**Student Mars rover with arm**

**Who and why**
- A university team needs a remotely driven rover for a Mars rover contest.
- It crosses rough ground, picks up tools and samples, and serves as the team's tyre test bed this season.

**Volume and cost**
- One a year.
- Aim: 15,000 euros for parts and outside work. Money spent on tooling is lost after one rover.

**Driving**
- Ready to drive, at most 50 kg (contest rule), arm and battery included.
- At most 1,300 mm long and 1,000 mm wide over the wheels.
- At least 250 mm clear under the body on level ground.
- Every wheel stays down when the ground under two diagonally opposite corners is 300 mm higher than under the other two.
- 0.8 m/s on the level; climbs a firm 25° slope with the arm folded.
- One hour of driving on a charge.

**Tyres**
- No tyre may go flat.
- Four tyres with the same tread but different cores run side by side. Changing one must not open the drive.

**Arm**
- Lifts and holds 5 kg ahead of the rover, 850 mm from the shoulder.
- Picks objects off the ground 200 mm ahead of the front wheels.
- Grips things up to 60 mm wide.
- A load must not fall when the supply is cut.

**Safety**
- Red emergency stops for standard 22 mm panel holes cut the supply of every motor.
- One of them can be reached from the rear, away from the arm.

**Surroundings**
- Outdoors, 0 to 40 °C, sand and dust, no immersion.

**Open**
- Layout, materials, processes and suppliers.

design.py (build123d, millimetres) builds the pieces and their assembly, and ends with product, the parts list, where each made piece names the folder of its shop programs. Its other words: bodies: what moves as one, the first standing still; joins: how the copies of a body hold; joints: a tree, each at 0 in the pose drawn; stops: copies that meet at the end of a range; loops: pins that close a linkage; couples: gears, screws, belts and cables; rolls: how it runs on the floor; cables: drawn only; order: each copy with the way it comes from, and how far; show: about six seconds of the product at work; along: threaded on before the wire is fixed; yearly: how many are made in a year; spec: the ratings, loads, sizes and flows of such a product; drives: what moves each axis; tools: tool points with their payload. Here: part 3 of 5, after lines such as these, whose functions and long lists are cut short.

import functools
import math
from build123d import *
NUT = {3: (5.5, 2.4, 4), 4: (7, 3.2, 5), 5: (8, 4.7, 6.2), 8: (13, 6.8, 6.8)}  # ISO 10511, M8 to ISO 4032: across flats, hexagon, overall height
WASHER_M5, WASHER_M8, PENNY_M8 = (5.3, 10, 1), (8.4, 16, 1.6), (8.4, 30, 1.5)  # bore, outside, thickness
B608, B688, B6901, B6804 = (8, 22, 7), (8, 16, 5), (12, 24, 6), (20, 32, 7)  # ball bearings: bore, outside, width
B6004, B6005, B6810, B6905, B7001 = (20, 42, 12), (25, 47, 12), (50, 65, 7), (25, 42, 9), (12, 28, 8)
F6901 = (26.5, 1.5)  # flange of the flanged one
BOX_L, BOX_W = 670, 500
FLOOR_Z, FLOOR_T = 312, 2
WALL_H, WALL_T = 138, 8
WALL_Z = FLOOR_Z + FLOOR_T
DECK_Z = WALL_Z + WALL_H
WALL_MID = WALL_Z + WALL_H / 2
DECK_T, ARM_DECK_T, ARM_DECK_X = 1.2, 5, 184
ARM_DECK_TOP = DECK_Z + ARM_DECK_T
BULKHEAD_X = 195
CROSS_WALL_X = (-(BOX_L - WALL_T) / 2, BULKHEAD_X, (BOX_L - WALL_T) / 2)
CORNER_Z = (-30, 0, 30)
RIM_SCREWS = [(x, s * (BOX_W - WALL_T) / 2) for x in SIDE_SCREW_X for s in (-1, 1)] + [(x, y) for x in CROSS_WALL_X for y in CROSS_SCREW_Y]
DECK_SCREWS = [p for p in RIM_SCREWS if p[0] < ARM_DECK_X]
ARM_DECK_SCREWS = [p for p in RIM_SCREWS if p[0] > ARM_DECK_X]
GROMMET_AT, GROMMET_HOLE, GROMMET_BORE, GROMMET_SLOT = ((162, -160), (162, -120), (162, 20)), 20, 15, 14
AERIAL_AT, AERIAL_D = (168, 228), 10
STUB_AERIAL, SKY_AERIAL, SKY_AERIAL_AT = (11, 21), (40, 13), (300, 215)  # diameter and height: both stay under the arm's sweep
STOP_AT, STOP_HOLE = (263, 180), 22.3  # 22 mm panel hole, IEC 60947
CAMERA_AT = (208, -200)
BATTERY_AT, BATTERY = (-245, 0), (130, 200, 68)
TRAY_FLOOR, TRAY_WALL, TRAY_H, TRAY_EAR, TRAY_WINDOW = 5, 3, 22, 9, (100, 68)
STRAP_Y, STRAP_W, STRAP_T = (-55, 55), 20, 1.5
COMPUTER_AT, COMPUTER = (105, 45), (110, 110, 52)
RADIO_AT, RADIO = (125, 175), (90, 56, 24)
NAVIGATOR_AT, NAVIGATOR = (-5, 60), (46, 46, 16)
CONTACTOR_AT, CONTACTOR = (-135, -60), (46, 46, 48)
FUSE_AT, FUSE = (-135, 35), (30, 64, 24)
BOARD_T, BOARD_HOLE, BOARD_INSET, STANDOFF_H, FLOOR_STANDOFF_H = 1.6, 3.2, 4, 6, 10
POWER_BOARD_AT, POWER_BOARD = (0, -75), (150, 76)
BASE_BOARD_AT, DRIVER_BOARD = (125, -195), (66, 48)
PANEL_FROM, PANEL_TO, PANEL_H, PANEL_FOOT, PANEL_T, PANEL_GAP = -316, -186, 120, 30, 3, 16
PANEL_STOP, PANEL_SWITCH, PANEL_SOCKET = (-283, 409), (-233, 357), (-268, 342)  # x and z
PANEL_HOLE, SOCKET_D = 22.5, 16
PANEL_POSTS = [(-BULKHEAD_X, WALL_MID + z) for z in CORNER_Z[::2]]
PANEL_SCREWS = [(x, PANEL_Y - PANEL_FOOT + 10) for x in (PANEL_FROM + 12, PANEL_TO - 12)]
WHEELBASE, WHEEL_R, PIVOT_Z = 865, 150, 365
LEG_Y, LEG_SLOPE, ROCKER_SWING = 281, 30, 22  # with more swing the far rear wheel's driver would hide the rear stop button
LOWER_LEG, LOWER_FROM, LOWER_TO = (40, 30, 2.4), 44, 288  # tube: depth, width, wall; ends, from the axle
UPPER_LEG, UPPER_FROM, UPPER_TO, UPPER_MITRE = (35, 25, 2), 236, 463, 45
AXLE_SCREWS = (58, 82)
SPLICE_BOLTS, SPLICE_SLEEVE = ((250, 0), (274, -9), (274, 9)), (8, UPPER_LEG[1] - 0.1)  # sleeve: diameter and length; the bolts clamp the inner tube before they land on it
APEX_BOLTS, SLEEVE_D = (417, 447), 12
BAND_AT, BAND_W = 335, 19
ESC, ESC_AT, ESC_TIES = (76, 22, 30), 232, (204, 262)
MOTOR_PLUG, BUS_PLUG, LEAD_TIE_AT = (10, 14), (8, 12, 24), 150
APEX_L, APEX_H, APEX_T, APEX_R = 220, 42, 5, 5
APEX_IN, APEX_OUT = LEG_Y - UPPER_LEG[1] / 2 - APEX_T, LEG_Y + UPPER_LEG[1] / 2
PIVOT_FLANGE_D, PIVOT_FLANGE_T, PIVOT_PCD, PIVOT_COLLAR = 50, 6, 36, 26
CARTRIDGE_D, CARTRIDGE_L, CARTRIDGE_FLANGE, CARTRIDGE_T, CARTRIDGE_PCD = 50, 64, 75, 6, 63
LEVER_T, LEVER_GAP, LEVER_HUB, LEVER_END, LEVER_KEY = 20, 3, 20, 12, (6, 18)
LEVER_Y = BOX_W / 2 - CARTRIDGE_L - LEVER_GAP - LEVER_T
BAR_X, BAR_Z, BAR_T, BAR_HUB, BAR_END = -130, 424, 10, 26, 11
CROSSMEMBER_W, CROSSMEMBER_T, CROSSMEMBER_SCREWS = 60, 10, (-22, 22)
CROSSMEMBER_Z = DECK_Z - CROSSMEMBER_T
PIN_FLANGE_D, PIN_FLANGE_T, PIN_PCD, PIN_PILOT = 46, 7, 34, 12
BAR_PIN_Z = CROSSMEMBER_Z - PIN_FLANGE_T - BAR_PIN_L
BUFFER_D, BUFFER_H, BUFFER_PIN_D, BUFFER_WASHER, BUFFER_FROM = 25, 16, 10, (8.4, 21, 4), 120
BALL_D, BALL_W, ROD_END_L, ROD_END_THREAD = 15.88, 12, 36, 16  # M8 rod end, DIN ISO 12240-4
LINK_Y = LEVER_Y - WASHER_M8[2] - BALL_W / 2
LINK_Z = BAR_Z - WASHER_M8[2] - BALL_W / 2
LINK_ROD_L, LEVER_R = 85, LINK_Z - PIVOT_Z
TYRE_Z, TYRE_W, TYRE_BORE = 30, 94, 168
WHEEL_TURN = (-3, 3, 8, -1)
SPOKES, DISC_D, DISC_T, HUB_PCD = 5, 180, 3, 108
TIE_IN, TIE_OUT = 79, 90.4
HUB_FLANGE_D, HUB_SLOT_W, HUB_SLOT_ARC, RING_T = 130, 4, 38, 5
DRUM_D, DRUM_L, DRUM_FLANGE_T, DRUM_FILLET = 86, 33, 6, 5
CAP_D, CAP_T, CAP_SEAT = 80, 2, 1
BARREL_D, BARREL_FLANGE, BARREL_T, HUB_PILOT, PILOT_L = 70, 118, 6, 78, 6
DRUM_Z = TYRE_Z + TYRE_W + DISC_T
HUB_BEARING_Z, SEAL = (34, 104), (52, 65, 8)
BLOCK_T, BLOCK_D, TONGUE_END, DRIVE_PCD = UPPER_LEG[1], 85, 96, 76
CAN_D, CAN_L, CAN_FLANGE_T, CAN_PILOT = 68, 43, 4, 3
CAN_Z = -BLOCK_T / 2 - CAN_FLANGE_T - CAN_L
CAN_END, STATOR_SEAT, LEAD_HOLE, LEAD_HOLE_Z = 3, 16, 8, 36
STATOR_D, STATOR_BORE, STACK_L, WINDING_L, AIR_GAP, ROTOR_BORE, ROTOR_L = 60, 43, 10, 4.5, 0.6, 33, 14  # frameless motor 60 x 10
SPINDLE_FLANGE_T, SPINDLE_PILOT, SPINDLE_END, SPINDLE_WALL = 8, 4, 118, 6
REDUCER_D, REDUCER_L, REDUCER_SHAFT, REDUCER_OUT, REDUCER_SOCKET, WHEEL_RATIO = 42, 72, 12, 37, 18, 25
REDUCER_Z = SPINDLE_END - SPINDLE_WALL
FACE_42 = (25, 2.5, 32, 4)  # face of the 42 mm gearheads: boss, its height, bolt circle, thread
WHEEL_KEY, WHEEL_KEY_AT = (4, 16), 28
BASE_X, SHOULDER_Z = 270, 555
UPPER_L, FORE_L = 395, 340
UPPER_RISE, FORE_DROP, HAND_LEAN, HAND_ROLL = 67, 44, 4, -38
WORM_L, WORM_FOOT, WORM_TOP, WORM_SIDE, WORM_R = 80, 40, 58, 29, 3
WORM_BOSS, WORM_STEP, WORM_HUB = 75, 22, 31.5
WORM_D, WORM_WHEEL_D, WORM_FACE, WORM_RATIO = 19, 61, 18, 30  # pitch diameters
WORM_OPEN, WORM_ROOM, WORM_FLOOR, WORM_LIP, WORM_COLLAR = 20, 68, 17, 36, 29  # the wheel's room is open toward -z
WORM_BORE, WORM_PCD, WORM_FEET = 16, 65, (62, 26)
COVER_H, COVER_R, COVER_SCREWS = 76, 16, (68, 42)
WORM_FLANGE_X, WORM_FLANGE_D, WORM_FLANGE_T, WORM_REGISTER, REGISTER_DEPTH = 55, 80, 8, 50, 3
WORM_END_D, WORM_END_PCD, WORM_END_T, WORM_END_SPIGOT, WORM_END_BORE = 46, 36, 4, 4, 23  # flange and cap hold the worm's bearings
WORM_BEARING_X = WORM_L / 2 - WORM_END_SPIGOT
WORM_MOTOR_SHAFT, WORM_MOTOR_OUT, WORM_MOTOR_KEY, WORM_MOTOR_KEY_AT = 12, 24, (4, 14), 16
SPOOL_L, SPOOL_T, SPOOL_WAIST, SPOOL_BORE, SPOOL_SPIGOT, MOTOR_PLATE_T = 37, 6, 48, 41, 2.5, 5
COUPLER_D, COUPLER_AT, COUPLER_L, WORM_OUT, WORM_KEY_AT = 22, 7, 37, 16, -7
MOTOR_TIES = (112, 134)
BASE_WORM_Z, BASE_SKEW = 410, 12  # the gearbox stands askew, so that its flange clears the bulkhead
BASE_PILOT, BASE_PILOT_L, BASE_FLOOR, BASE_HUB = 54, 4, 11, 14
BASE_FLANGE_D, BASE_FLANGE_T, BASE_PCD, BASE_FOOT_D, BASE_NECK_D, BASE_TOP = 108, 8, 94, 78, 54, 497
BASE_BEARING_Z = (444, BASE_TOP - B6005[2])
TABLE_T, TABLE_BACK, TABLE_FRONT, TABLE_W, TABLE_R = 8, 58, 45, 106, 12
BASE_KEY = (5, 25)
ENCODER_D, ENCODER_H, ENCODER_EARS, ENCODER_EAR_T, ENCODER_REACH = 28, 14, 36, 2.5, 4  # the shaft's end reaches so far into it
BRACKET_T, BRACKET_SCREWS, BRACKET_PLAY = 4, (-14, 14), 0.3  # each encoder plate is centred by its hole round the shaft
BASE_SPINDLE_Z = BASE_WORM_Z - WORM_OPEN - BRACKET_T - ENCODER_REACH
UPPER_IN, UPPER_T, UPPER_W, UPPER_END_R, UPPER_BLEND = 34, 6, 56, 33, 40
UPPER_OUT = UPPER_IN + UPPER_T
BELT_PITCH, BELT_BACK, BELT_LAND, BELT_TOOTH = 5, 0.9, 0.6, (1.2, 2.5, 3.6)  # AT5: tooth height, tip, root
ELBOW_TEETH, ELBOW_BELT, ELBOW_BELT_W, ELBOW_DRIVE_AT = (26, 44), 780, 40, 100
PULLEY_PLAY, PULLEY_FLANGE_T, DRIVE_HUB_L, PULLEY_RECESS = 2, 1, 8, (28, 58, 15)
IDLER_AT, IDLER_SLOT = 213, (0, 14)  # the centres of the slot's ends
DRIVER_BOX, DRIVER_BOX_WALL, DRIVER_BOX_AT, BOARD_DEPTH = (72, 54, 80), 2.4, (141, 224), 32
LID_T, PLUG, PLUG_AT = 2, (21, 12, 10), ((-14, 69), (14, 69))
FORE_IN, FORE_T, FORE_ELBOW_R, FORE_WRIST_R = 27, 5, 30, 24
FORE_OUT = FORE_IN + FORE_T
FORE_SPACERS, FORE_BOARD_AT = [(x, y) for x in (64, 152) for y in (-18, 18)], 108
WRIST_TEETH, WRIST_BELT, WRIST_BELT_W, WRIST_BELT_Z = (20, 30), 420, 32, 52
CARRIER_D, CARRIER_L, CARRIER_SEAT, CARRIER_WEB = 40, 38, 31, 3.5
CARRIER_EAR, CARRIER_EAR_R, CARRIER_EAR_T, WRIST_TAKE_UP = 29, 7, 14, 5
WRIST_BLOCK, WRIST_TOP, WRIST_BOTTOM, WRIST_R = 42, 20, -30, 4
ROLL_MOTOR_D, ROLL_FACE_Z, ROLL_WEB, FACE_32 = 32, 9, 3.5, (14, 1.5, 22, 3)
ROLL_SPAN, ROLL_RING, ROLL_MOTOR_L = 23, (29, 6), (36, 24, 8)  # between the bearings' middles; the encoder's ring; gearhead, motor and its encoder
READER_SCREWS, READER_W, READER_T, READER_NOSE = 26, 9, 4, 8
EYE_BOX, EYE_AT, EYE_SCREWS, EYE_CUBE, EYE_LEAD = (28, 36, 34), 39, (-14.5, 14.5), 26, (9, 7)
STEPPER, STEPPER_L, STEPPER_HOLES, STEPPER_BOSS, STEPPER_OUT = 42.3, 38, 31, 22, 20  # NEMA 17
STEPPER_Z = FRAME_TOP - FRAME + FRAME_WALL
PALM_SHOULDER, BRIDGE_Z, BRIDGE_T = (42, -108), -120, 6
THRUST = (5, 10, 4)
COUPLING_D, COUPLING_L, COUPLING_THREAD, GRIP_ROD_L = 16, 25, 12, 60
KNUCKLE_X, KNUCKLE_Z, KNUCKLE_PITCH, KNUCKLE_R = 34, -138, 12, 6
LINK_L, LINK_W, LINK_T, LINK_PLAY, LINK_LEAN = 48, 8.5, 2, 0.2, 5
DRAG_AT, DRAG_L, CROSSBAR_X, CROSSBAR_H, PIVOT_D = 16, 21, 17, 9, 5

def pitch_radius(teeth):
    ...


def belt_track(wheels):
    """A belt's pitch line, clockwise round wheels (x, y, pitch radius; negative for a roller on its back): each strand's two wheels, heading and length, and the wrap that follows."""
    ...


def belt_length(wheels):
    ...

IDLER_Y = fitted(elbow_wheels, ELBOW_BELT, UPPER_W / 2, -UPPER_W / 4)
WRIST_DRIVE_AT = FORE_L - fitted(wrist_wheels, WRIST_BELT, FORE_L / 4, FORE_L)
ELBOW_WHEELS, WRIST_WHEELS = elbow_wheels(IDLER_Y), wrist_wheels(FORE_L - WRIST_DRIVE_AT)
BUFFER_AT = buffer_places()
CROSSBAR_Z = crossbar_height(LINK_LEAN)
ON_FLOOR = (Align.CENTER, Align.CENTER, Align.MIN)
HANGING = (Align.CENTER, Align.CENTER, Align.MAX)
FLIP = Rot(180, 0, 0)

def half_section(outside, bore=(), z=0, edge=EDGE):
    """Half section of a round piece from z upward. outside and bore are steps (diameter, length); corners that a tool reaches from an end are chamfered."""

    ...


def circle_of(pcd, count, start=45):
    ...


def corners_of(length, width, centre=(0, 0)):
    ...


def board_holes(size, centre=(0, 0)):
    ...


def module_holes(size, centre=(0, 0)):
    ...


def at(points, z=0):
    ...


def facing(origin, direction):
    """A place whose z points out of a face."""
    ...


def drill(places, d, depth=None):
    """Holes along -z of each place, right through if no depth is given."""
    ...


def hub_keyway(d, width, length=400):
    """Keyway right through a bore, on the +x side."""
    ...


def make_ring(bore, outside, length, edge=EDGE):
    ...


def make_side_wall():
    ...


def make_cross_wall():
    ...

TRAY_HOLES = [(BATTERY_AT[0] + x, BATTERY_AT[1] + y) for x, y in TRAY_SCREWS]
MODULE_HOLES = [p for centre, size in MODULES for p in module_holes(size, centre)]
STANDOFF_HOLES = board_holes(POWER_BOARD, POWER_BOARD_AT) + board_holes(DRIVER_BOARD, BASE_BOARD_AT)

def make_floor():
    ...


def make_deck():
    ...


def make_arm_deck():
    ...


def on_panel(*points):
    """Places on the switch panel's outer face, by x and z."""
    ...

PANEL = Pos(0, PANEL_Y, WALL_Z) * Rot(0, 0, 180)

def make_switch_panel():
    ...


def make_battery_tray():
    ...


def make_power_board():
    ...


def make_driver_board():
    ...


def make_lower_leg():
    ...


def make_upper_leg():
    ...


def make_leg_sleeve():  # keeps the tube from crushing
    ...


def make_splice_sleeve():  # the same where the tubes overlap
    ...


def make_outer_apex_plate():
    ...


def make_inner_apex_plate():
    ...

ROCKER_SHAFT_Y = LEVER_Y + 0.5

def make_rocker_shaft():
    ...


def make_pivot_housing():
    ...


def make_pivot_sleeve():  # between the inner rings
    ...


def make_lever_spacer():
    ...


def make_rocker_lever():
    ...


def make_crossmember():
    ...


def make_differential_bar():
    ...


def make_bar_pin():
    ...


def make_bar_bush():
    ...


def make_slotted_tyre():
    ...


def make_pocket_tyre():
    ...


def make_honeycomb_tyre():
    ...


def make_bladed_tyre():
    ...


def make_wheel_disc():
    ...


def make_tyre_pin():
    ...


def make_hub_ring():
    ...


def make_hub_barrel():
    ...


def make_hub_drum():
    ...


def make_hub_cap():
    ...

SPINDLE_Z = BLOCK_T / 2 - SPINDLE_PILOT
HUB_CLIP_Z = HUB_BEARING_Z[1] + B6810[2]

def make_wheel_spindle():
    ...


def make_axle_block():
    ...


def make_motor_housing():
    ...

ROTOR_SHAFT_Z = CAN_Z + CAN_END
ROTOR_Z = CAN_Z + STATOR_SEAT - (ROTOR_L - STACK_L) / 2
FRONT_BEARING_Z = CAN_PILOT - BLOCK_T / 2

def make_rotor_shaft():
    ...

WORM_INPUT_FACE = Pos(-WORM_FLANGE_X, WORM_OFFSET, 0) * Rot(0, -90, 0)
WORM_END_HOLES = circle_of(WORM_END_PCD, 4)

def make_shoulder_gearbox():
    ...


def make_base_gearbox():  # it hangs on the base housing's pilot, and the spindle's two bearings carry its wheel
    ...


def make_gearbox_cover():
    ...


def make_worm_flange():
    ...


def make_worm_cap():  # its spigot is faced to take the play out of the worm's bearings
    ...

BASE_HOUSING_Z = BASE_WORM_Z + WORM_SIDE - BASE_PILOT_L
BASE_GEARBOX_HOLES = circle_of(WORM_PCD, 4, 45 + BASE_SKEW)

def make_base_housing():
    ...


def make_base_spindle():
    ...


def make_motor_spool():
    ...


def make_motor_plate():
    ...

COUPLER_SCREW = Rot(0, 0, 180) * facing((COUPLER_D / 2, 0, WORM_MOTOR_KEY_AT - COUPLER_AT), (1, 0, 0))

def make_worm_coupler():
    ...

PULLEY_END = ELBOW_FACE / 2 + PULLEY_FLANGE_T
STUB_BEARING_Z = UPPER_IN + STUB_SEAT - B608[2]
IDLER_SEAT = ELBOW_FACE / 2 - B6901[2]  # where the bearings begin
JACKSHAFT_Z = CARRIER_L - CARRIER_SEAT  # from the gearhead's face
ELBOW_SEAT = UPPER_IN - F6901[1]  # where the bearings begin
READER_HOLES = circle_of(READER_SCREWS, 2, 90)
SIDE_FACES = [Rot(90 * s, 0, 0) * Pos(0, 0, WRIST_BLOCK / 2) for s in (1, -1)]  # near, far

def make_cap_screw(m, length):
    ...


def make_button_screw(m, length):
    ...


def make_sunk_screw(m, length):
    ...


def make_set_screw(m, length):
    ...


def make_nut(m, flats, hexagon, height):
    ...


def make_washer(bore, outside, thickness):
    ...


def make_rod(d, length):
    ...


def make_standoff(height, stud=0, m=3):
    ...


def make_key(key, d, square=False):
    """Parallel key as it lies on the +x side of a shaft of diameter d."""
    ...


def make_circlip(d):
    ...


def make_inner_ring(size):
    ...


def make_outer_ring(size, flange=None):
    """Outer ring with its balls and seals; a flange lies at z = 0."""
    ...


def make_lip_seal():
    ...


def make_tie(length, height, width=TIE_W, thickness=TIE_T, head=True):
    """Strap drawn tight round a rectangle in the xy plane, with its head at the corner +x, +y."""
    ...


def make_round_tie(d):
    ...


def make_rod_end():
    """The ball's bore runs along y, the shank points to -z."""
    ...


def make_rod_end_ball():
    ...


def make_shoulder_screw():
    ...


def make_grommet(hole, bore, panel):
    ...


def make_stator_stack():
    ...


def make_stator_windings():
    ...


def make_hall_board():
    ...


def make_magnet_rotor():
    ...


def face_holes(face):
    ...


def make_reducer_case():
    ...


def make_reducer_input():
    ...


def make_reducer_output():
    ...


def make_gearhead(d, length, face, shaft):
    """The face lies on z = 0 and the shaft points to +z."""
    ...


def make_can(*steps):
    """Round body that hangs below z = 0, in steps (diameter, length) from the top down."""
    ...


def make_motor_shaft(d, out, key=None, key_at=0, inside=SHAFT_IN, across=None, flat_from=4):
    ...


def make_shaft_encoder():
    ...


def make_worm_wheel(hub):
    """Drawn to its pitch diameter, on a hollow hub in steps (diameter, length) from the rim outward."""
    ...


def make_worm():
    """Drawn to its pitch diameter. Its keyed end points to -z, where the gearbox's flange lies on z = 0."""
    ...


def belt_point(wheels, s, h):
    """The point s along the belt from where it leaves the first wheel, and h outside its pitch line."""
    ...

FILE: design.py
def groove_angles(wheels):
    """Where a belt tooth lies on the small and on the large pulley."""
    length, (*_, large_wrap), (*_, run, small_wrap) = belt_length(wheels), *belt_track(wheels)[-2:]
    teeth = [belt_point(wheels, (s // BELT_PITCH + 0.5) * BELT_PITCH, 0) for s in (length - small_wrap / 2, length - small_wrap - run - large_wrap / 2)]
    return [math.degrees(math.atan2(y - wheel[1], x - wheel[0])) for (x, y), wheel in zip(teeth, (wheels[0], wheels[-1]))]


def make_belt(wheels, width):
    height, tip, root = BELT_TOOTH
    tooth = [(-root / 2, 0), (-tip / 2, height), (tip / 2, height), (root / 2, 0)]
    inside = [belt_point(wheels, (k + 0.5) * BELT_PITCH + u, -BELT_LAND - depth) for k in range(round(belt_length(wheels) / BELT_PITCH)) for u, depth in tooth]
    with BuildPart() as belt:
        with BuildSketch():
            with BuildLine():
                s = 0
                for *_, run, wrap in belt_track(wheels):
                    back = [belt_point(wheels, s + step, BELT_BACK) for step in (0, run, run + wrap / 2, run + wrap)]
                    Line(*back[:2])
                    ThreePointArc(*back[1:])
                    s += run + wrap
            make_face()
            Polygon(*inside[::-1], align=None, mode=Mode.SUBTRACT)
        extrude(amount=width / 2, both=True)
    return belt.part


def make_pulley(teeth, face, groove_at, bore, key, flanged=False, hub=0, recessed=False):
    """The middle of its face lies on z = 0; keyway and set screw lie toward +x."""
    height, tip, root = BELT_TOOTH
    r = pitch_radius(teeth) - BELT_LAND - 0.02
    with BuildPart() as pulley:
        with BuildSketch():
            Circle(r)
            with PolarLocations(r, teeth, groove_at):
                Polygon((-height - 0.2, -tip / 2 - 0.1), (0.3, -root / 2 - 0.3), (0.3, root / 2 + 0.3), (-height - 0.2, tip / 2 + 0.1), align=None, mode=Mode.SUBTRACT)
        extrude(amount=face / 2, both=True)
        if flanged:
            with Locations(*[(0, 0, s * (face + PULLEY_FLANGE_T) / 2) for s in (-1, 1)]):
                Cylinder(r + 2.5, PULLEY_FLANGE_T)
        if recessed:
            with BuildSketch(*[Plane(side * Pos(0, 0, face / 2)) for side in (Pos(), FLIP)]):
                Circle(PULLEY_RECESS[1] / 2)
                Circle(PULLEY_RECESS[0] / 2, mode=Mode.SUBTRACT)
            extrude(amount=-PULLEY_RECESS[2], mode=Mode.SUBTRACT)
        if hub:
            with Locations((0, 0, -PULLEY_END)):
                Cylinder(13, hub, align=HANGING)
        Hole(bore / 2)
        hub_keyway(bore, key)
        drill([facing((r + 1, 0, -PULLEY_END - hub / 2 if hub else 0), (1, 0, 0))], 4, r + 1)
    return pulley.part


def stepper_outline(corner):
    with BuildSketch() as outline:
        Rectangle(STEPPER, STEPPER)
        chamfer(outline.vertices(), corner)
    return outline.sketch


def make_stepper_caps():
    with BuildPart() as caps:
        for z in (-8, -STEPPER_L):
            extrude(stepper_outline(4).moved(Pos(0, 0, z)), amount=8)
        Cylinder(STEPPER_BOSS / 2, 2, align=ON_FLOOR)
        drill([Pos(0, 0, 2)], 5.1, 10)
        drill(at(corners_of(STEPPER_HOLES, STEPPER_HOLES)), 3, 4.5)
    return caps.part


def make_stepper_stack():
    with BuildPart() as stack:
        extrude(stepper_outline(6).moved(Pos(0, 0, -8)), amount=16 - STEPPER_L)
    return stack.part


COUPLING_SCREWS = [facing((0, 0, z), (1, 0, 0)) for z in (6, COUPLING_L - 6)]


def make_coupling():
    with BuildPart() as coupling:
        revolve(half_section([(COUPLING_D, COUPLING_L)], [(5, COUPLING_THREAD), (5.02, COUPLING_L - COUPLING_THREAD)]), Axis.Z)
        drill([p * FLIP for p in COUPLING_SCREWS], 4, COUPLING_D)
    return coupling.part


def make_encoder():
    """Its open side lies on z = 0, toward the magnet."""
    with BuildPart() as encoder:
        with BuildSketch():
            SlotCenterToCenter(ENCODER_EARS, 8)
        extrude(amount=ENCODER_EAR_T)
        Cylinder(ENCODER_D / 2, ENCODER_H, align=ON_FLOOR)
        drill([FLIP], 22, ENCODER_REACH + 1.5)
        drill(at(circle_of(ENCODER_EARS, 2, 0)), 3.2)
    return encoder.part


def make_roll_reader():
    """Its flange lies on z = 0, and its nose reaches in to the ring."""
    with BuildPart() as reader:
        with BuildSketch():
            SlotCenterToCenter(READER_SCREWS, READER_W, rotation=90)
        extrude(amount=READER_T)
        Cylinder(READER_NOSE / 2, (WRIST_BLOCK - ROLL_RING[0]) / 2 - 0.7, align=HANGING)
        drill(at(READER_HOLES), 3.2)
    return reader.part


# ================================================================ bought: electrics and cameras
def make_case(size, radius=3):
    with BuildPart() as case:
        with BuildSketch():
            RectangleRounded(size[0], size[1], radius)
        extrude(amount=size[2])
    return case.part


def make_module(size, fins=0, studs=False):
    with BuildPart() as module:
        add(make_case(size))
        drill([p * FLIP for p in at(module_holes(size))], 4, 8)
        if fins:
            with Locations((0, 0, size[2])):
                with GridLocations(size[0] / (fins + 1), 0, fins, 1):
                    Box(5, size[1], 24, mode=Mode.SUBTRACT)
        if studs:
            with Locations(*[(0, s * size[1] / 4, size[2]) for s in (-1, 1)]):
                Cylinder(3, 8, align=ON_FLOOR)
    return module.part


def make_wheel_driver():
    length, height, width = ESC
    with BuildPart() as driver:
        Box(length, height, width, align=(Align.CENTER, Align.MIN, Align.CENTER))
        fillet(driver.edges().filter_by(Axis.Z), 2)
        with Locations(*[(0, height, z) for z in (-9, -3, 3, 9)]):  # cooling ribs
            Box(length - 12, 6, 2.5, mode=Mode.SUBTRACT)
        with Locations(*[(0, height / 2, s * width / 2) for s in (-1, 1)]):  # seam
            Box(length, 1.5, 1.5, mode=Mode.SUBTRACT)
    return driver.part


def make_box_plug():
    with BuildPart() as plug:
        Box(*PLUG)
        with GridLocations(5, 0, 4, 1):
            with Locations(facing((0, PLUG[1] / 2, 0), (0, 1, 0))):
                Box(3, 3, 6, mode=Mode.SUBTRACT)
    return plug.part


def make_stop_body():
    with BuildPart() as body:
        revolve(half_section([(22, 22), (29.5, 11), (20, 9)], z=-22), Axis.Z)
    return body.part


def make_stop_head():
    with BuildPart() as head:
        Cylinder(20, 14, align=ON_FLOOR)
        fillet(head.edges().sort_by(Axis.Z)[-1], 9)
    return head.part


def make_main_switch():
    """The panel's outer face lies on z = 0, with the case behind it."""
    with BuildPart() as switch:
        with Locations((0, 0, -PANEL_T)):
            Box(38, 38, 42, align=HANGING)
        revolve(half_section([(22, PANEL_T + 9), (20, 5)], z=-PANEL_T), Axis.Z)
        with Locations((0, 0, 14)):
            Box(19, 6, 13, align=ON_FLOOR)
    return switch.part


def make_charging_socket():
    with BuildPart() as socket:
        revolve(half_section([(SOCKET_D, 14), (19, 2), (15, 8)], [(0, 14), (12, 10)], z=-14), Axis.Z)
    return socket.part


def make_stub_aerial():
    with BuildPart() as aerial:
        Cylinder(STUB_AERIAL[0] / 2, STUB_AERIAL[1], align=ON_FLOOR)
        fillet(aerial.edges().sort_by(Axis.Z)[-1], 4)
        drill([FLIP], 8, 7)
    return aerial.part


def make_sky_aerial():
    with BuildPart() as aerial:
        Cylinder(SKY_AERIAL[0] / 2, SKY_AERIAL[1], align=ON_FLOOR)
        fillet(aerial.edges().sort_by(Axis.Z)[-1], 6)
        Cylinder(AERIAL_D / 2, 12, align=HANGING)
    return aerial.part


def make_aerial_socket():
    with BuildPart() as socket:
        revolve(half_section([(AERIAL_D, 9), (16, 3), (8, 6)], z=-9), Axis.Z)
    return socket.part


ACTION_CAMERA, CAMERA_RISE, CAMERA_BACK = (32, 68, 52), 38, 5
CAMERA_LUG, CAMERA_PIN_D, CAMERA_PIN_Z = (14, 4, 19), 5, 26


def make_action_camera():
    depth, width, height = ACTION_CAMERA
    with BuildPart() as camera:
        Box(depth, width, height, align=ON_FLOOR)
        fillet(camera.edges().filter_by(Axis.X), 7)
        with Locations((-depth / 2, 0, height / 2)):  # screen
            Box(2, width - 12, height - 14, mode=Mode.SUBTRACT)
        with Locations((depth / 2, 15, height - 17)):  # lens
            Box(12, 26, 26)
        with Locations((-2, 0, height)):  # latch of the frame
            Box(depth - 8, 36, 6)
        with Locations((CAMERA_BACK, 0)):  # the lug that the thumb screw clamps
            Box(*CAMERA_LUG, align=HANGING)
        drill([facing((CAMERA_BACK, 0, CAMERA_PIN_Z - CAMERA_RISE), (0, 1, 0))], CAMERA_PIN_D)
    return camera.part


def make_camera_mount():
    with BuildPart() as mount:
        with BuildSketch():
            RectangleRounded(46, 56, 12)
        extrude(amount=4)
        Box(40, 32, 12, align=ON_FLOOR)
        Box(16, 16, CAMERA_RISE, align=ON_FLOOR)
        thumb_screw = facing((0, 14, CAMERA_PIN_Z), (0, -1, 0))
        with Locations(thumb_screw):
            Cylinder(5.5, 46, align=ON_FLOOR)
        with Locations((0, 0, CAMERA_RISE)):
            Box(20, CAMERA_LUG[1], CAMERA_LUG[2] + 1, align=HANGING, mode=Mode.SUBTRACT)
        with Locations(thumb_screw):
            Cylinder(CAMERA_PIN_D / 2, 46, align=ON_FLOOR)
            with Locations((0, 0, 48)):
                Box(22, 8, 12, rotation=(0, 0, 40))
    return mount.part


def make_wrist_camera():
    with BuildPart() as camera:
        Box(24, EYE_CUBE, EYE_CUBE, align=(Align.MIN, Align.CENTER, Align.CENTER))
        with Locations(facing((24, 0, 0), (1, 0, 0))):
            Cylinder(10.5, 18, align=ON_FLOOR)
            Cylinder(5, 30, align=ON_FLOOR)
        drill([facing((EYE_BOX[0] / 2 - 3, s * EYE_CUBE / 2, 0), (0, s, 0)) for s in (-1, 1)], 3, 5)
    return camera.part


# ================================================================ where things stand
STAND = Rot(90, 0, 0)  # a flat piece's z comes to point at the near side
SIDES = [Pos(0, 0, PIVOT_Z) * Rot(0, 0, turn) * STAND for turn in (0, 180)]  # near, far: z runs outboard
CORNERS = [(SIDES[0], -1), (SIDES[0], 1), (SIDES[1], 1), (SIDES[1], -1)]  # near rear, near front, far rear, far front
CENTRES = [side * Pos(s * WHEELBASE / 2, WHEEL_R - PIVOT_Z, LEG_Y) for side, s in CORNERS]
AXLES = [centre * Rot(0, 0, 90 + s * (90 - LEG_SLOPE)) for centre, (_, s) in zip(CENTRES, CORNERS)]  # x runs up the leg
LEGS = [axle * FLIP if s > 0 else axle for axle, (_, s) in zip(AXLES, CORNERS)]  # the same, with y upward
CANS = [axle * Pos(0, 0, CAN_Z) * Rot(0, 0, -90 * (s > 0)) for axle, (_, s) in zip(AXLES, CORNERS)]
LEAD_HOLES = [can * Rot(0, 0, 45) * facing((CAN_D / 2, 0, LEAD_HOLE_Z), (1, 0, 0)) for can in CANS]
WHEELS = [centre * Rot(0, 0, turn) for centre, turn in zip(CENTRES, WHEEL_TURN)]
BAR = Pos(BAR_X, 0, BAR_Z)
LINKS = [Pos(0, s * LINK_Y, LINK_Z) for s in (-1, 1)]
BASE = Pos(BASE_X, 0, 0)
BASE_GEARBOX = BASE * Pos(0, 0, BASE_WORM_Z) * Rot(0, 0, 90 + BASE_SKEW)
SHOULDER = BASE * Pos(0, 0, SHOULDER_Z) * STAND
WORM_MOTORS = [box * WORM_INPUT_FACE * Pos(0, 0, SPOOL_L + MOTOR_PLATE_T) * FLIP for box in (BASE_GEARBOX, SHOULDER)]
WORMS = [motor * Pos(0, 0, SPOOL_L + MOTOR_PLATE_T) for motor in WORM_MOTORS]
UPPER = SHOULDER * Rot(0, 0, UPPER_RISE)
ELBOW_MOTOR = UPPER * Pos(ELBOW_DRIVE_AT, 0, -UPPER_OUT)
IDLER = UPPER * Pos(IDLER_AT, IDLER_Y)
BOX_Y = (UPPER_W + DRIVER_BOX[1]) / 2
BOXES = [UPPER * Pos(DRIVER_BOX_AT[0], BOX_Y, -UPPER_OUT), UPPER * Pos(DRIVER_BOX_AT[1], BOX_Y, UPPER_OUT) * Rot(0, 180, 0)]
FORE = UPPER * Pos(UPPER_L, 0) * Rot(0, 0, -UPPER_RISE - FORE_DROP)
WRIST_MOTOR = FORE * Pos(WRIST_DRIVE_AT, 0, FORE_IN - CARRIER_L)
WRIST_AXIS = FORE * Pos(FORE_L, 0)
WRIST_PULLEY = WRIST_AXIS * Pos(0, 0, WRIST_BELT_Z) * Rot(0, 0, FORE_DROP + HAND_LEAN)
WRIST = Pos(WRIST_AXIS.position) * Rot(0, -HAND_LEAN, 0)
ROLL_MOTOR = WRIST * Pos(0, 0, ROLL_FACE_Z) * FLIP
EYE = WRIST * Pos(WRIST_BLOCK / 2 + 3, 0, EYE_AT)
PALM = WRIST * Rot(0, 0, HAND_ROLL)
STEPPER_FACE = PALM * Pos(0, 0, STEPPER_Z) * FLIP
GRIP_SCREW = PALM * Rot(0, 0, -90)
COUPLING = GRIP_SCREW * Pos(0, 0, BRIDGE_Z + THRUST[2])
GRIP = PALM * STAND  # the plane of the fingers
FINGER_LINKS = [GRIP * Pos(s * (KNUCKLE_X + k * KNUCKLE_PITCH), KNUCKLE_Z) * Rot(0, 0, -90 - s * LINK_LEAN) for s in (-1, 1) for k in (0, 1)]  # inner, outer of each finger
DRAG_SLOPE = math.degrees(math.asin((KNUCKLE_X - DRAG_AT * math.sin(math.radians(LINK_LEAN)) - CROSSBAR_X) / DRAG_L))
DRAG_LINKS = [GRIP * Pos(s * CROSSBAR_X, CROSSBAR_Z) * Rot(0, 0, -90 + s * DRAG_SLOPE) for s in (-1, 1)]
FINGERS = [link * Pos(LINK_L, 0) * Rot(0, 0, 90 + s * LINK_LEAN) * Rot(0, 180 * (s < 0), 0) for link, s in zip(FINGER_LINKS[::2], (-1, 1))]
KNUCKLES = [link * Pos(x, 0) for link in FINGER_LINKS for x in (0, LINK_L)]
DRAG_PINS = [link * Pos(x, 0) for link in DRAG_LINKS for x in (0, DRAG_L)]
BOTH = (Pos(), FLIP)  # near and far side of a link
ENCODERS = [BASE_GEARBOX * Pos(0, 0, -WORM_OPEN - BRACKET_T) * Rot(0, 0, 90) * FLIP, SHOULDER * FLIP * Pos(0, 0, TABLE_W / 2 + BRACKET_T),
            UPPER * Pos(UPPER_L, 0) * FLIP * Pos(0, 0, UPPER_OUT), WRIST_AXIS * FLIP * Pos(0, 0, FORE_OUT)]
POWER_PLACE = Pos(*POWER_BOARD_AT, WALL_Z + FLOOR_STANDOFF_H)
DRIVER_PLACES = [Pos(*BASE_BOARD_AT, WALL_Z + FLOOR_STANDOFF_H), FORE * Pos(FORE_BOARD_AT, 0, STANDOFF_H - FORE_IN), *[box * Pos(0, 0, DRIVER_BOX[2] - BOARD_DEPTH) for box in BOXES]]
STANDOFF_TOPS = [POWER_PLACE * p for p in at(board_holes(POWER_BOARD))] + [board * p for board in DRIVER_PLACES[:2] for p in at(board_holes(DRIVER_BOARD))]
PLUGS = [box * Pos(x, DRIVER_BOX[1] / 2 + 2, z) for box in BOXES for x, z in PLUG_AT]
STOPS = [Pos(*STOP_AT, ARM_DECK_TOP), *on_panel(PANEL_STOP)]
MAIN_SWITCH, CHARGING_SOCKET = on_panel(PANEL_SWITCH, PANEL_SOCKET)
SKY = Pos(*SKY_AERIAL_AT, ARM_DECK_TOP)
ELBOW_GROOVES, WRIST_GROOVES = groove_angles(ELBOW_WHEELS), groove_angles(WRIST_WHEELS)


def up(z):
    return Pos(0, 0, z)


def radial(r, z=0):
    """A place on the +x side of an axis, looking outward."""
    return facing((r, 0, z), (1, 0, 0))


def each(piece, frames, places=(Pos(),)):
    """Copies of a piece: in every frame, one at each of the places."""
    return [piece.moved(frame * place) for frame in frames for place in places]


if __name__ == "__main__":
    WORLD = [Pos()]
    cap, button, sunk = make_cap_screw, make_button_screw, make_sunk_screw
    m8_washer, driver_board = make_washer(*WASHER_M8), make_driver_board()

    pivot_bearings = [up(BOX_W / 2 - CARTRIDGE_L), up(BOX_W / 2 - B6004[2])]
    apex_bolts = [Pos(s, 0) for s in APEX_BOLTS]
    lever_balls = [side * Pos(0, LEVER_R, LINK_Y) * FLIP for side in SIDES]
    link_balls = [ball for lever, link in zip(lever_balls, LINKS) for ball in (lever, link * Pos(BAR_X, 0) * FLIP)]  # z looks away from lever and bar
    rod_ends = [Rot(0, 90, 0), Pos(BAR_X, 0) * Rot(90, 0, 0) * Rot(0, -90, 0)]
    corner_screws = [Pos(x, 0, WALL_MID + z) * Rot(90 * s, 0, 0) * up(BOX_W / 2) for s in (1, -1) for x in CROSS_WALL_X[::2] for z in CORNER_Z]
    bulkhead_screws = [Pos(BULKHEAD_X, 0, WALL_MID + z) * Rot(90 * s, 0, 0) * up(BOX_W / 2) for s in (1, -1) for z in CORNER_Z]
    buffers = [Pos(BAR_X, 0) * p * FLIP for p in at(BUFFER_AT, CROSSMEMBER_Z - BUFFER_WASHER[2])]
    hub_screws = at(circle_of(HUB_PCD, SPOKES, 0))
    elbow_bearings = [UPPER * Pos(UPPER_L, 0) * side * up(ELBOW_SEAT) for side in BOTH]
    wrist_bearings = [WRIST_AXIS * side * up(FORE_IN - F6901[1]) for side in BOTH]
    stub_bearing = UPPER * Pos(ELBOW_DRIVE_AT, 0, STUB_BEARING_Z)
    roll_bearings = [up(WRIST_BOTTOM), up(WRIST_BOTTOM + ROLL_SPAN)]
    worm_bearings = [up(WORM_FLANGE_X - WORM_BEARING_X), up(WORM_FLANGE_X + WORM_BEARING_X - B7001[2])]
    wheel_bearings = [side * up(WORM_FLOOR) for side in BOTH]
    idler_bearings = [side * up(IDLER_SEAT) for side in BOTH]
    carrier_bearings = [up(JACKSHAFT_Z), up(CARRIER_L - B6804[2])]
    carrier_ears = at(circle_of(2 * CARRIER_EAR, 2, 0), CARRIER_L + FORE_T)
    trunnions = [WRIST * face for face in SIDE_FACES]
    assembly = Compound(children=[
        # chassis
        up(FLOOR_Z) * make_floor(),  # Floor-1
        *each(make_side_wall(), WORLD, [Pos(0, y, WALL_MID) * STAND for y in (WALL_T - BOX_W / 2, BOX_W / 2)]),  # Side wall
        *each(make_cross_wall(), WORLD, [Pos(x - WALL_T / 2, 0, WALL_MID) * Rot(0, 0, 90) * STAND for x in CROSS_WALL_X]),  # Cross wall
        Pos(BAR_X, 0, CROSSMEMBER_Z) * make_crossmember(),  # Crossmember-1
        up(DECK_Z) * make_deck(),  # Deck-1
        BASE * up(DECK_Z) * make_arm_deck(),  # Arm deck-1
        *each(button(4, 16), corner_screws),  # Corner screw
        *each(make_washer(4.3, 12, 1), bulkhead_screws),  # Bulkhead washer
        *each(cap(4, 16), bulkhead_screws, [up(1)]),  # Bulkhead screw
        *each(button(5, 20), [Pos(BAR_X + x, 0, DECK_Z - CROSSMEMBER_T / 2) * Rot(90 * s, 0, 0) for s in (1, -1) for x in CROSSMEMBER_SCREWS], [up(BOX_W / 2)]),  # Crossmember screw
        *each(cap(4, 10), at(RIM_SCREWS, FLOOR_Z), [FLIP]),  # Floor screw
        *each(button(4, 8), at(DECK_SCREWS, DECK_Z + DECK_T)),  # Deck screw
        *each(cap(4, 12), at(ARM_DECK_SCREWS, ARM_DECK_TOP)),  # Arm deck screw
        *each(make_grommet(GROMMET_HOLE, GROMMET_BORE, DECK_T), at(GROMMET_AT, DECK_Z + DECK_T)),  # Grommet
        # electrics
        Pos(*BATTERY_AT, WALL_Z) * make_battery_tray(),  # Battery tray-1
        *each(button(4, 16), at(TRAY_HOLES, FLOOR_Z), [FLIP]),  # Tray screw
        *each(make_nut(4, *NUT[4]), at(TRAY_HOLES, WALL_Z + TRAY_FLOOR)),  # Tray nut
        Pos(*BATTERY_AT, WALL_Z + TRAY_FLOOR) * make_case(BATTERY, 4),  # Battery-1
        *each(make_tie(BATTERY[0], BATTERY[2] + TRAY_FLOOR - STRAP_T - 0.3, STRAP_W, STRAP_T, False), [Pos(BATTERY_AT[0], y, WALL_Z + (BATTERY[2] + TRAY_FLOOR + STRAP_T + 0.3) / 2) * STAND for y in STRAP_Y]),  # Battery strap
        Pos(*COMPUTER_AT, WALL_Z) * make_module(COMPUTER, fins=9),  # Computer-1
        Pos(*RADIO_AT, WALL_Z) * make_module(RADIO),  # Radio-1
        Pos(*NAVIGATOR_AT, WALL_Z) * make_module(NAVIGATOR),  # Navigation unit-1
        Pos(*CONTACTOR_AT, WALL_Z) * make_module(CONTACTOR, studs=True),  # Contactor-1
        Pos(*FUSE_AT, WALL_Z) * make_module(FUSE, studs=True),  # Main fuse-1
        *each(button(4, 8), at(MODULE_HOLES, FLOOR_Z), [FLIP]),  # Module screw
        POWER_PLACE * make_power_board(),  # Power board-1
        *each(driver_board, DRIVER_PLACES),  # Driver board
        *each(make_standoff(FLOOR_STANDOFF_H), at(STANDOFF_HOLES, WALL_Z)),  # Floor standoff
        *each(button(3, 6), at(STANDOFF_HOLES, FLOOR_Z), [FLIP]),  # Standoff screw
        *each(make_standoff(STANDOFF_H, FORE_T), STANDOFF_TOPS[len(STANDOFF_HOLES):], [up(-STANDOFF_H)]),  # Standoff
        *each(button(3, 6), STANDOFF_TOPS, [up(BOARD_T)]),  # Board screw
        PANEL * make_switch_panel(),  # Switch panel-1
        *each(make_standoff(PANEL_GAP, m=4), on_panel(*PANEL_POSTS)),  # Panel standoff
        *each(button(4, 8), on_panel(*PANEL_POSTS), [FLIP * up(PANEL_T)]),  # Panel screw
        *each(button(4, 16), on_panel(*PANEL_POSTS), [up(PANEL_GAP + WALL_T)]),  # Panel wall screw
        *each(button(4, 12), at(PANEL_SCREWS, FLOOR_Z), [FLIP]),  # Panel foot screw
        *each(make_nut(4, *NUT[4]), at(PANEL_SCREWS, WALL_Z + PANEL_T)),  # Panel nut
        *each(make_stop_body(), STOPS),  # Stop body
        *each(make_stop_head(), STOPS, [up(20)]),  # Stop head
        *each(make_ring(22, 29, 6), [stop * up(-t - 6) for stop, t in zip(STOPS, (ARM_DECK_T, PANEL_T))]),  # Stop nut
        *each(make_case((22, 38, 25), 1), STOPS, [up(-47)]),  # Stop contacts
        MAIN_SWITCH * make_main_switch(),  # Main switch-1
        MAIN_SWITCH * make_ring(22, 30, 6),  # Switch nut-1
        CHARGING_SOCKET * make_charging_socket(),  # Charging socket-1
        CHARGING_SOCKET * up(-PANEL_T - 3) * make_nut(SOCKET_D, 19, 3, 3),  # Socket nut-1
        Pos(*AERIAL_AT, DECK_Z + DECK_T) * make_aerial_socket(),  # Aerial socket-1
        Pos(*AERIAL_AT, DECK_Z + DECK_T + 3) * make_stub_aerial(),  # Radio aerial-1
        SKY * make_sky_aerial(),  # Satellite aerial-1
        *each(make_nut(AERIAL_D, 14, 3, 3), at([AERIAL_AT, SKY_AERIAL_AT], DECK_Z - 3)),  # Aerial nut
        Pos(*CAMERA_AT, ARM_DECK_TOP) * make_camera_mount(),  # Camera mount-1
        Pos(*CAMERA_AT, ARM_DECK_TOP + CAMERA_RISE) * Pos(-CAMERA_BACK, 0) * make_action_camera(),  # Action camera-1
        # rocker pivots and differential
        *each(make_pivot_housing(), SIDES, pivot_bearings[:1]),  # Pivot housing
        *each(cap(5, 12), SIDES, [p * FLIP for p in at(circle_of(CARTRIDGE_PCD, 4), BOX_W / 2 - WALL_T - CARTRIDGE_T)]),  # Housing screw
        *each(make_outer_ring(B6004), SIDES, pivot_bearings),  # Pivot bearing outer
        *each(make_inner_ring(B6004), SIDES, pivot_bearings),  # Pivot bearing inner
        *each(make_pivot_sleeve(), SIDES, [up(BOX_W / 2 - CARTRIDGE_L + B6004[2])]),  # Pivot sleeve
        *each(make_rocker_shaft(), SIDES, [up(ROCKER_SHAFT_Y)]),  # Rocker shaft
        *each(make_lever_spacer(), SIDES, [up(LEVER_Y + LEVER_T)]),  # Lever spacer
        *each(make_key(LEVER_KEY, B6004[0], True), SIDES, [up(ROCKER_SHAFT_Y + LEVER_KEY[1] / 2)]),  # Lever key
        *each(make_rocker_lever(), SIDES, [up(LEVER_Y)]),  # Rocker lever
        *each(make_washer(*PENNY_M8), SIDES, [up(LEVER_Y - PENNY_M8[2])]),  # Lever washer
        *each(cap(8, 16), SIDES, [up(LEVER_Y - PENNY_M8[2]) * FLIP]),  # Lever screw
        *each(make_washer(*BUFFER_WASHER), buffers, [up(-BUFFER_WASHER[2])]),  # Buffer washer
        *each(make_ring(BUFFER_PIN_D + 0.5, BUFFER_D, BUFFER_H), buffers),  # Buffer
        *each(make_shoulder_screw(), buffers),  # Buffer screw
        BAR * make_differential_bar(),  # Differential bar-1
        Pos(BAR_X, 0, BAR_PIN_Z) * make_bar_bush(),  # Bar bush-1
        Pos(BAR_X, 0, BAR_PIN_Z) * make_bar_pin(),  # Bar pin-1
        *each(sunk(5, 16), [Pos(BAR_X, 0)], at(circle_of(PIN_PCD, 4), DECK_Z)),  # Pin screw
        Pos(BAR_X, 0, BAR_PIN_Z) * FLIP * make_washer(*PENNY_M8),  # Bar washer-1
        Pos(BAR_X, 0, BAR_PIN_Z - PENNY_M8[2]) * FLIP * cap(8, 16),  # Bar screw-1
        *each(make_rod_end(), LINKS, rod_ends),  # Rod end
        *each(make_rod_end_ball(), link_balls),  # Rod end ball
        *each(m8_washer, link_balls, [up(-BALL_W / 2 - WASHER_M8[2])]),  # Ball washer
        *each(cap(8, 25), link_balls, [up(BALL_W / 2)]),  # Ball screw
        *each(make_rod(8, LINK_ROD_L), LINKS, [Pos((BAR_X + LINK_ROD_L) / 2, 0) * Rot(0, 90, 0)]),  # Link rod
        *each(make_nut(8, 13, 4, 4), LINKS, [end * up(-ROD_END_L - 4) for end in rod_ends]),  # Jam nut
        # legs
        *each(make_inner_apex_plate(), SIDES, [up(APEX_IN)]),  # Inner apex plate
        *each(make_outer_apex_plate(), SIDES, [up(APEX_OUT)]),  # Outer apex plate
        *each(sunk(5, 10), SIDES, at(circle_of(PIVOT_PCD, 4), APEX_IN + APEX_T)),  # Flange screw
        *each(make_upper_leg(), LEGS, [Pos(UPPER_FROM, 0)]),  # Upper leg
        *each(make_lower_leg(), AXLES, [Pos(LOWER_FROM, 0)]),  # Lower leg
        *each(make_leg_sleeve(), AXLES, [p * up(-UPPER_LEG[1] / 2) for p in apex_bolts]),  # Leg sleeve
        *each(m8_washer, AXLES, [p * up(UPPER_LEG[1] / 2 + APEX_T) for p in apex_bolts]),  # Apex washer
        *each(cap(8, 45), AXLES, [p * up(UPPER_LEG[1] / 2 + APEX_T + WASHER_M8[2]) for p in apex_bolts]),  # Apex bolt
        *each(make_nut(8, *NUT[8]), AXLES, [p * FLIP * up(UPPER_LEG[1] / 2 + APEX_T) for p in apex_bolts]),  # Apex nut
        *each(make_splice_sleeve(), AXLES, at(SPLICE_BOLTS, -SPLICE_SLEEVE[1] / 2)),  # Splice sleeve
        *each(cap(5, 40), AXLES, at(SPLICE_BOLTS, LOWER_LEG[1] / 2)),  # Splice bolt
        *each(make_nut(5, *NUT[5]), AXLES, [p * FLIP for p in at(SPLICE_BOLTS, -LOWER_LEG[1] / 2)]),  # Splice nut
        *each(button(6, 20), AXLES, [Pos(s, 0, -LOWER_LEG[1] / 2) * FLIP for s in AXLE_SCREWS]),  # Axle screw
        *each(make_wheel_driver(), LEGS, [Pos(ESC_AT, LOWER_LEG[0] / 2)]),  # Wheel driver
        *each(make_rod(*MOTOR_PLUG), LEGS, [facing((ESC_AT - ESC[0] / 2, (LOWER_LEG[0] + ESC[1]) / 2, 0), (1, 0, 0))]),  # Motor plug
        *each(make_case(BUS_PLUG, 2), LEGS, [Pos(ESC_AT + (ESC[0] + BUS_PLUG[0]) / 2, (LOWER_LEG[0] + ESC[1]) / 2, -BUS_PLUG[2] / 2)]),  # Bus plug
        LEGS[3] * Pos(LEAD_TIE_AT, 0) * Rot(0, 90, 0) * make_tie(LOWER_LEG[1], LOWER_LEG[0]),  # Leg tie-1
        *each(make_tie(LOWER_LEG[1], LOWER_LEG[0] + ESC[1]), LEGS, [Pos(s, ESC[1] / 2) * Rot(0, 90, 0) for s in ESC_TIES]),  # Driver tie
        *each(make_tie(UPPER_LEG[1], UPPER_LEG[0], BAND_W, 1, False), LEGS, [Pos(BAND_AT, 0) * Rot(0, 90, 0)]),  # Leg band
        # wheel drives
        *each(make_axle_block(), AXLES, [up(-BLOCK_T / 2)]),  # Axle block
        *each(make_motor_housing(), CANS),  # Motor housing
        *each(make_grommet(LEAD_HOLE, 5, 4.4), LEAD_HOLES),  # Lead grommet
        *each(cap(4, 35), AXLES, [p * FLIP for p in at(circle_of(DRIVE_PCD, 4, 0), -BLOCK_T / 2 - CAN_FLANGE_T)]),  # Drive screw
        *each(make_stator_stack(), CANS, [up(STATOR_SEAT)]),  # Wheel stator
        *each(make_stator_windings(), CANS, [up(STATOR_SEAT)]),  # Wheel windings
        *each(make_hall_board(), CANS, [up(STATOR_SEAT + STACK_L + WINDING_L)]),  # Hall board
        *each(make_magnet_rotor(), AXLES, [up(ROTOR_Z)]),  # Wheel rotor
        *each(make_rotor_shaft(), AXLES, [up(ROTOR_SHAFT_Z)]),  # Rotor shaft
        *each(make_outer_ring(B688), AXLES, [up(ROTOR_SHAFT_Z)]),  # Rear bearing outer
        *each(make_inner_ring(B688), AXLES, [up(ROTOR_SHAFT_Z)]),  # Rear bearing inner
        *each(make_outer_ring(B6901), AXLES, [up(FRONT_BEARING_Z)]),  # Front bearing outer
        *each(make_inner_ring(B6901), AXLES, [up(FRONT_BEARING_Z)]),  # Front bearing inner
        *each(make_wheel_spindle(), AXLES, [up(SPINDLE_Z)]),  # Wheel spindle
        *each(make_reducer_case(), AXLES, [up(REDUCER_Z)]),  # Reducer case
        *each(make_reducer_input(), AXLES, [up(REDUCER_Z)]),  # Reducer input
        *each(make_reducer_output(), WHEELS, [up(REDUCER_Z)]),  # Reducer output
        *each(button(4, 12), AXLES, at(face_holes(FACE_42), SPINDLE_END)),  # Reducer screw
        *each(make_key(WHEEL_KEY, REDUCER_SHAFT), WHEELS, [up(REDUCER_Z + WHEEL_KEY_AT)]),  # Wheel key
        *each(make_outer_ring(B6810), AXLES, [up(z) for z in HUB_BEARING_Z]),  # Hub bearing outer
        *each(make_inner_ring(B6810), AXLES, [up(z) for z in HUB_BEARING_Z]),  # Hub bearing inner
        *each(make_circlip(50), AXLES, [up(HUB_CLIP_Z)]),  # Hub circlip
        *each(make_lip_seal(), AXLES, [up(TYRE_Z - PILOT_L + 1)]),  # Hub seal
        # wheels
        *each(make_hub_barrel(), WHEELS, [up(TYRE_Z - PILOT_L)]),  # Hub barrel
        *each(make_wheel_disc(), WHEELS, [up(TYRE_Z - DISC_T), up(TYRE_Z + TYRE_W)]),  # Wheel disc
        *each(make_hub_ring(), WHEELS, [up(TYRE_Z - DISC_T - RING_T)]),  # Hub ring
        *each(button(5, 16), WHEELS, [p * up(TYRE_Z - DISC_T - RING_T) * FLIP for p in hub_screws]),  # Ring screw
        *each(make_hub_drum(), WHEELS, [up(DRUM_Z)]),  # Hub drum
        *each(button(5, 16), WHEELS, [p * up(DRUM_Z + DRUM_FLANGE_T) for p in hub_screws]),  # Drum screw
        *each(make_hub_cap(), WHEELS, [up(DRUM_Z + DRUM_L - CAP_SEAT)]),  # Hub cap
        *each(make_tyre_pin(), WHEELS, at(circle_of(TYRE_BORE, SPOKES, 180), TYRE_Z - DISC_T)),  # Tyre pin
        *each(make_tie(TIE_OUT - TIE_IN, TYRE_W + 2 * DISC_T), WHEELS, [Rot(0, 0, k * 360 / SPOKES) * Pos((TIE_IN + TIE_OUT) / 2, 0, TYRE_Z + TYRE_W / 2) * STAND for k in range(SPOKES)]),  # Tyre tie
        WHEELS[0] * up(TYRE_Z) * make_slotted_tyre(),  # Slotted tyre-1
        WHEELS[1] * up(TYRE_Z) * make_pocket_tyre(),  # Pocket tyre-1
        WHEELS[2] * up(TYRE_Z) * make_honeycomb_tyre(),  # Honeycomb tyre-1
        WHEELS[3] * up(TYRE_Z) * make_bladed_tyre(),  # Bladed tyre-1
        # worm drives of base and shoulder
        BASE_GEARBOX * make_base_gearbox(),  # Base gearbox-1
        BASE * up(BASE_WORM_Z) * make_worm_wheel([(WORM_COLLAR, BASE_HUB - WORM_FACE / 2)]),  # Base worm wheel-1
        WORMS[0] * make_worm(),  # Base worm-1
        SHOULDER * make_shoulder_gearbox(),  # Shoulder gearbox-1
        UPPER * make_worm_wheel([(WORM_COLLAR, WORM_FLOOR - WORM_FACE / 2), (B6905[0], WORM_HUB - WORM_FLOOR)]),  # Shoulder worm wheel-1
        WORMS[1] * make_worm(),  # Shoulder worm-1
        *each(make_outer_ring(B6905), [SHOULDER], wheel_bearings),  # Shoulder bearing outer
        *each(make_inner_ring(B6905), [SHOULDER], wheel_bearings),  # Shoulder bearing inner
        SHOULDER * up(-WORM_SIDE) * make_gearbox_cover(),  # Gearbox cover-1
        *each(sunk(4, 16), [SHOULDER * FLIP], at(corners_of(*COVER_SCREWS), WORM_SIDE)),  # Cover screw
        *each(make_outer_ring(B7001), WORMS, worm_bearings),  # Worm bearing outer
        *each(make_inner_ring(B7001), WORMS, worm_bearings),  # Worm bearing inner
        *each(make_worm_flange(), WORMS),  # Worm flange
        *each(sunk(4, 20), WORMS, [p * FLIP for p in at(WORM_END_HOLES, REGISTER_DEPTH)]),  # Worm flange screw
        *each(make_worm_cap(), WORMS, [up(WORM_FLANGE_X + WORM_L / 2 + WORM_END_T) * FLIP]),  # Worm cap
        *each(sunk(4, 12), WORMS, at(WORM_END_HOLES, WORM_FLANGE_X + WORM_L / 2 + WORM_END_T)),  # Worm cap screw
        *each(make_motor_spool(), WORM_MOTORS, [up(MOTOR_PLATE_T)]),  # Motor spool
        *each(make_motor_plate(), WORM_MOTORS),  # Motor plate
        *each(cap(5, 50), WORM_MOTORS, [p * FLIP for p in at(circle_of(WORM_PCD, 4))]),  # Spool bolt
        *each(cap(4, 12), WORM_MOTORS, at(face_holes(FACE_42), MOTOR_PLATE_T)),  # Gearhead screw
        *each(make_worm_coupler(), WORM_MOTORS, [up(COUPLER_AT)]),  # Worm coupler
        *each(make_set_screw(4, 5), WORM_MOTORS, [up(COUPLER_AT) * COUPLER_SCREW]),  # Coupler set screw
        *each(make_key(WORM_MOTOR_KEY, B7001[0]), WORMS, [up(WORM_KEY_AT)]),  # Coupler key
        *each(make_key(WORM_MOTOR_KEY, WORM_MOTOR_SHAFT), WORM_MOTORS, [up(WORM_MOTOR_KEY_AT)]),  # Motor key
        WORM_MOTORS[0] * make_gearhead(42, 50, FACE_42, WORM_MOTOR_SHAFT),  # Base gearhead-1
        WORM_MOTORS[0] * up(-50) * make_can((41.8, 67), (36, 14)),  # Base motor-1
        WORM_MOTORS[0] * make_motor_shaft(WORM_MOTOR_SHAFT, WORM_MOTOR_OUT, WORM_MOTOR_KEY, WORM_MOTOR_KEY_AT),  # Base motor shaft-1
        WORM_MOTORS[1] * make_gearhead(42, 50, FACE_42, WORM_MOTOR_SHAFT),  # Shoulder gearhead-1
        WORM_MOTORS[1] * up(-50) * make_can((40, 56)),  # Shoulder motor-1
        WORM_MOTORS[1] * up(-106) * make_can((40, 36), (36, 26)),  # Shoulder brake-1
        WORM_MOTORS[1] * up(-168) * Rot(0, 0, 180) * make_shaft_encoder(),  # Shoulder motor encoder-1
        WORM_MOTORS[1] * make_motor_shaft(WORM_MOTOR_SHAFT, WORM_MOTOR_OUT, WORM_MOTOR_KEY, WORM_MOTOR_KEY_AT),  # Shoulder motor shaft-1
        *each(make_round_tie(40), WORM_MOTORS[1:], [up(-z) for z in MOTOR_TIES]),  # Motor tie
        # base and turret
        BASE * up(BASE_HOUSING_Z) * make_base_housing(),  # Base housing-1
        *each(cap(5, 12), [BASE], [p * FLIP for p in at(circle_of(BASE_PCD, 6, 30), DECK_Z)]),  # Base screw
        *each(cap(6, 35), [BASE], at(BASE_GEARBOX_HOLES, ARM_DECK_TOP + BASE_FLANGE_T)),  # Gearbox screw
        *each(make_outer_ring(B6005), [BASE], [up(z) for z in BASE_BEARING_Z]),  # Base bearing outer
        *each(make_inner_ring(B6005), [BASE], [up(z) for z in BASE_BEARING_Z]),  # Base bearing inner
        BASE * up(BASE_SPINDLE_Z) * make_base_spindle(),  # Base spindle-1
        BASE * up(BASE_WORM_Z) * make_key(BASE_KEY, WORM_BORE),  # Base key-1
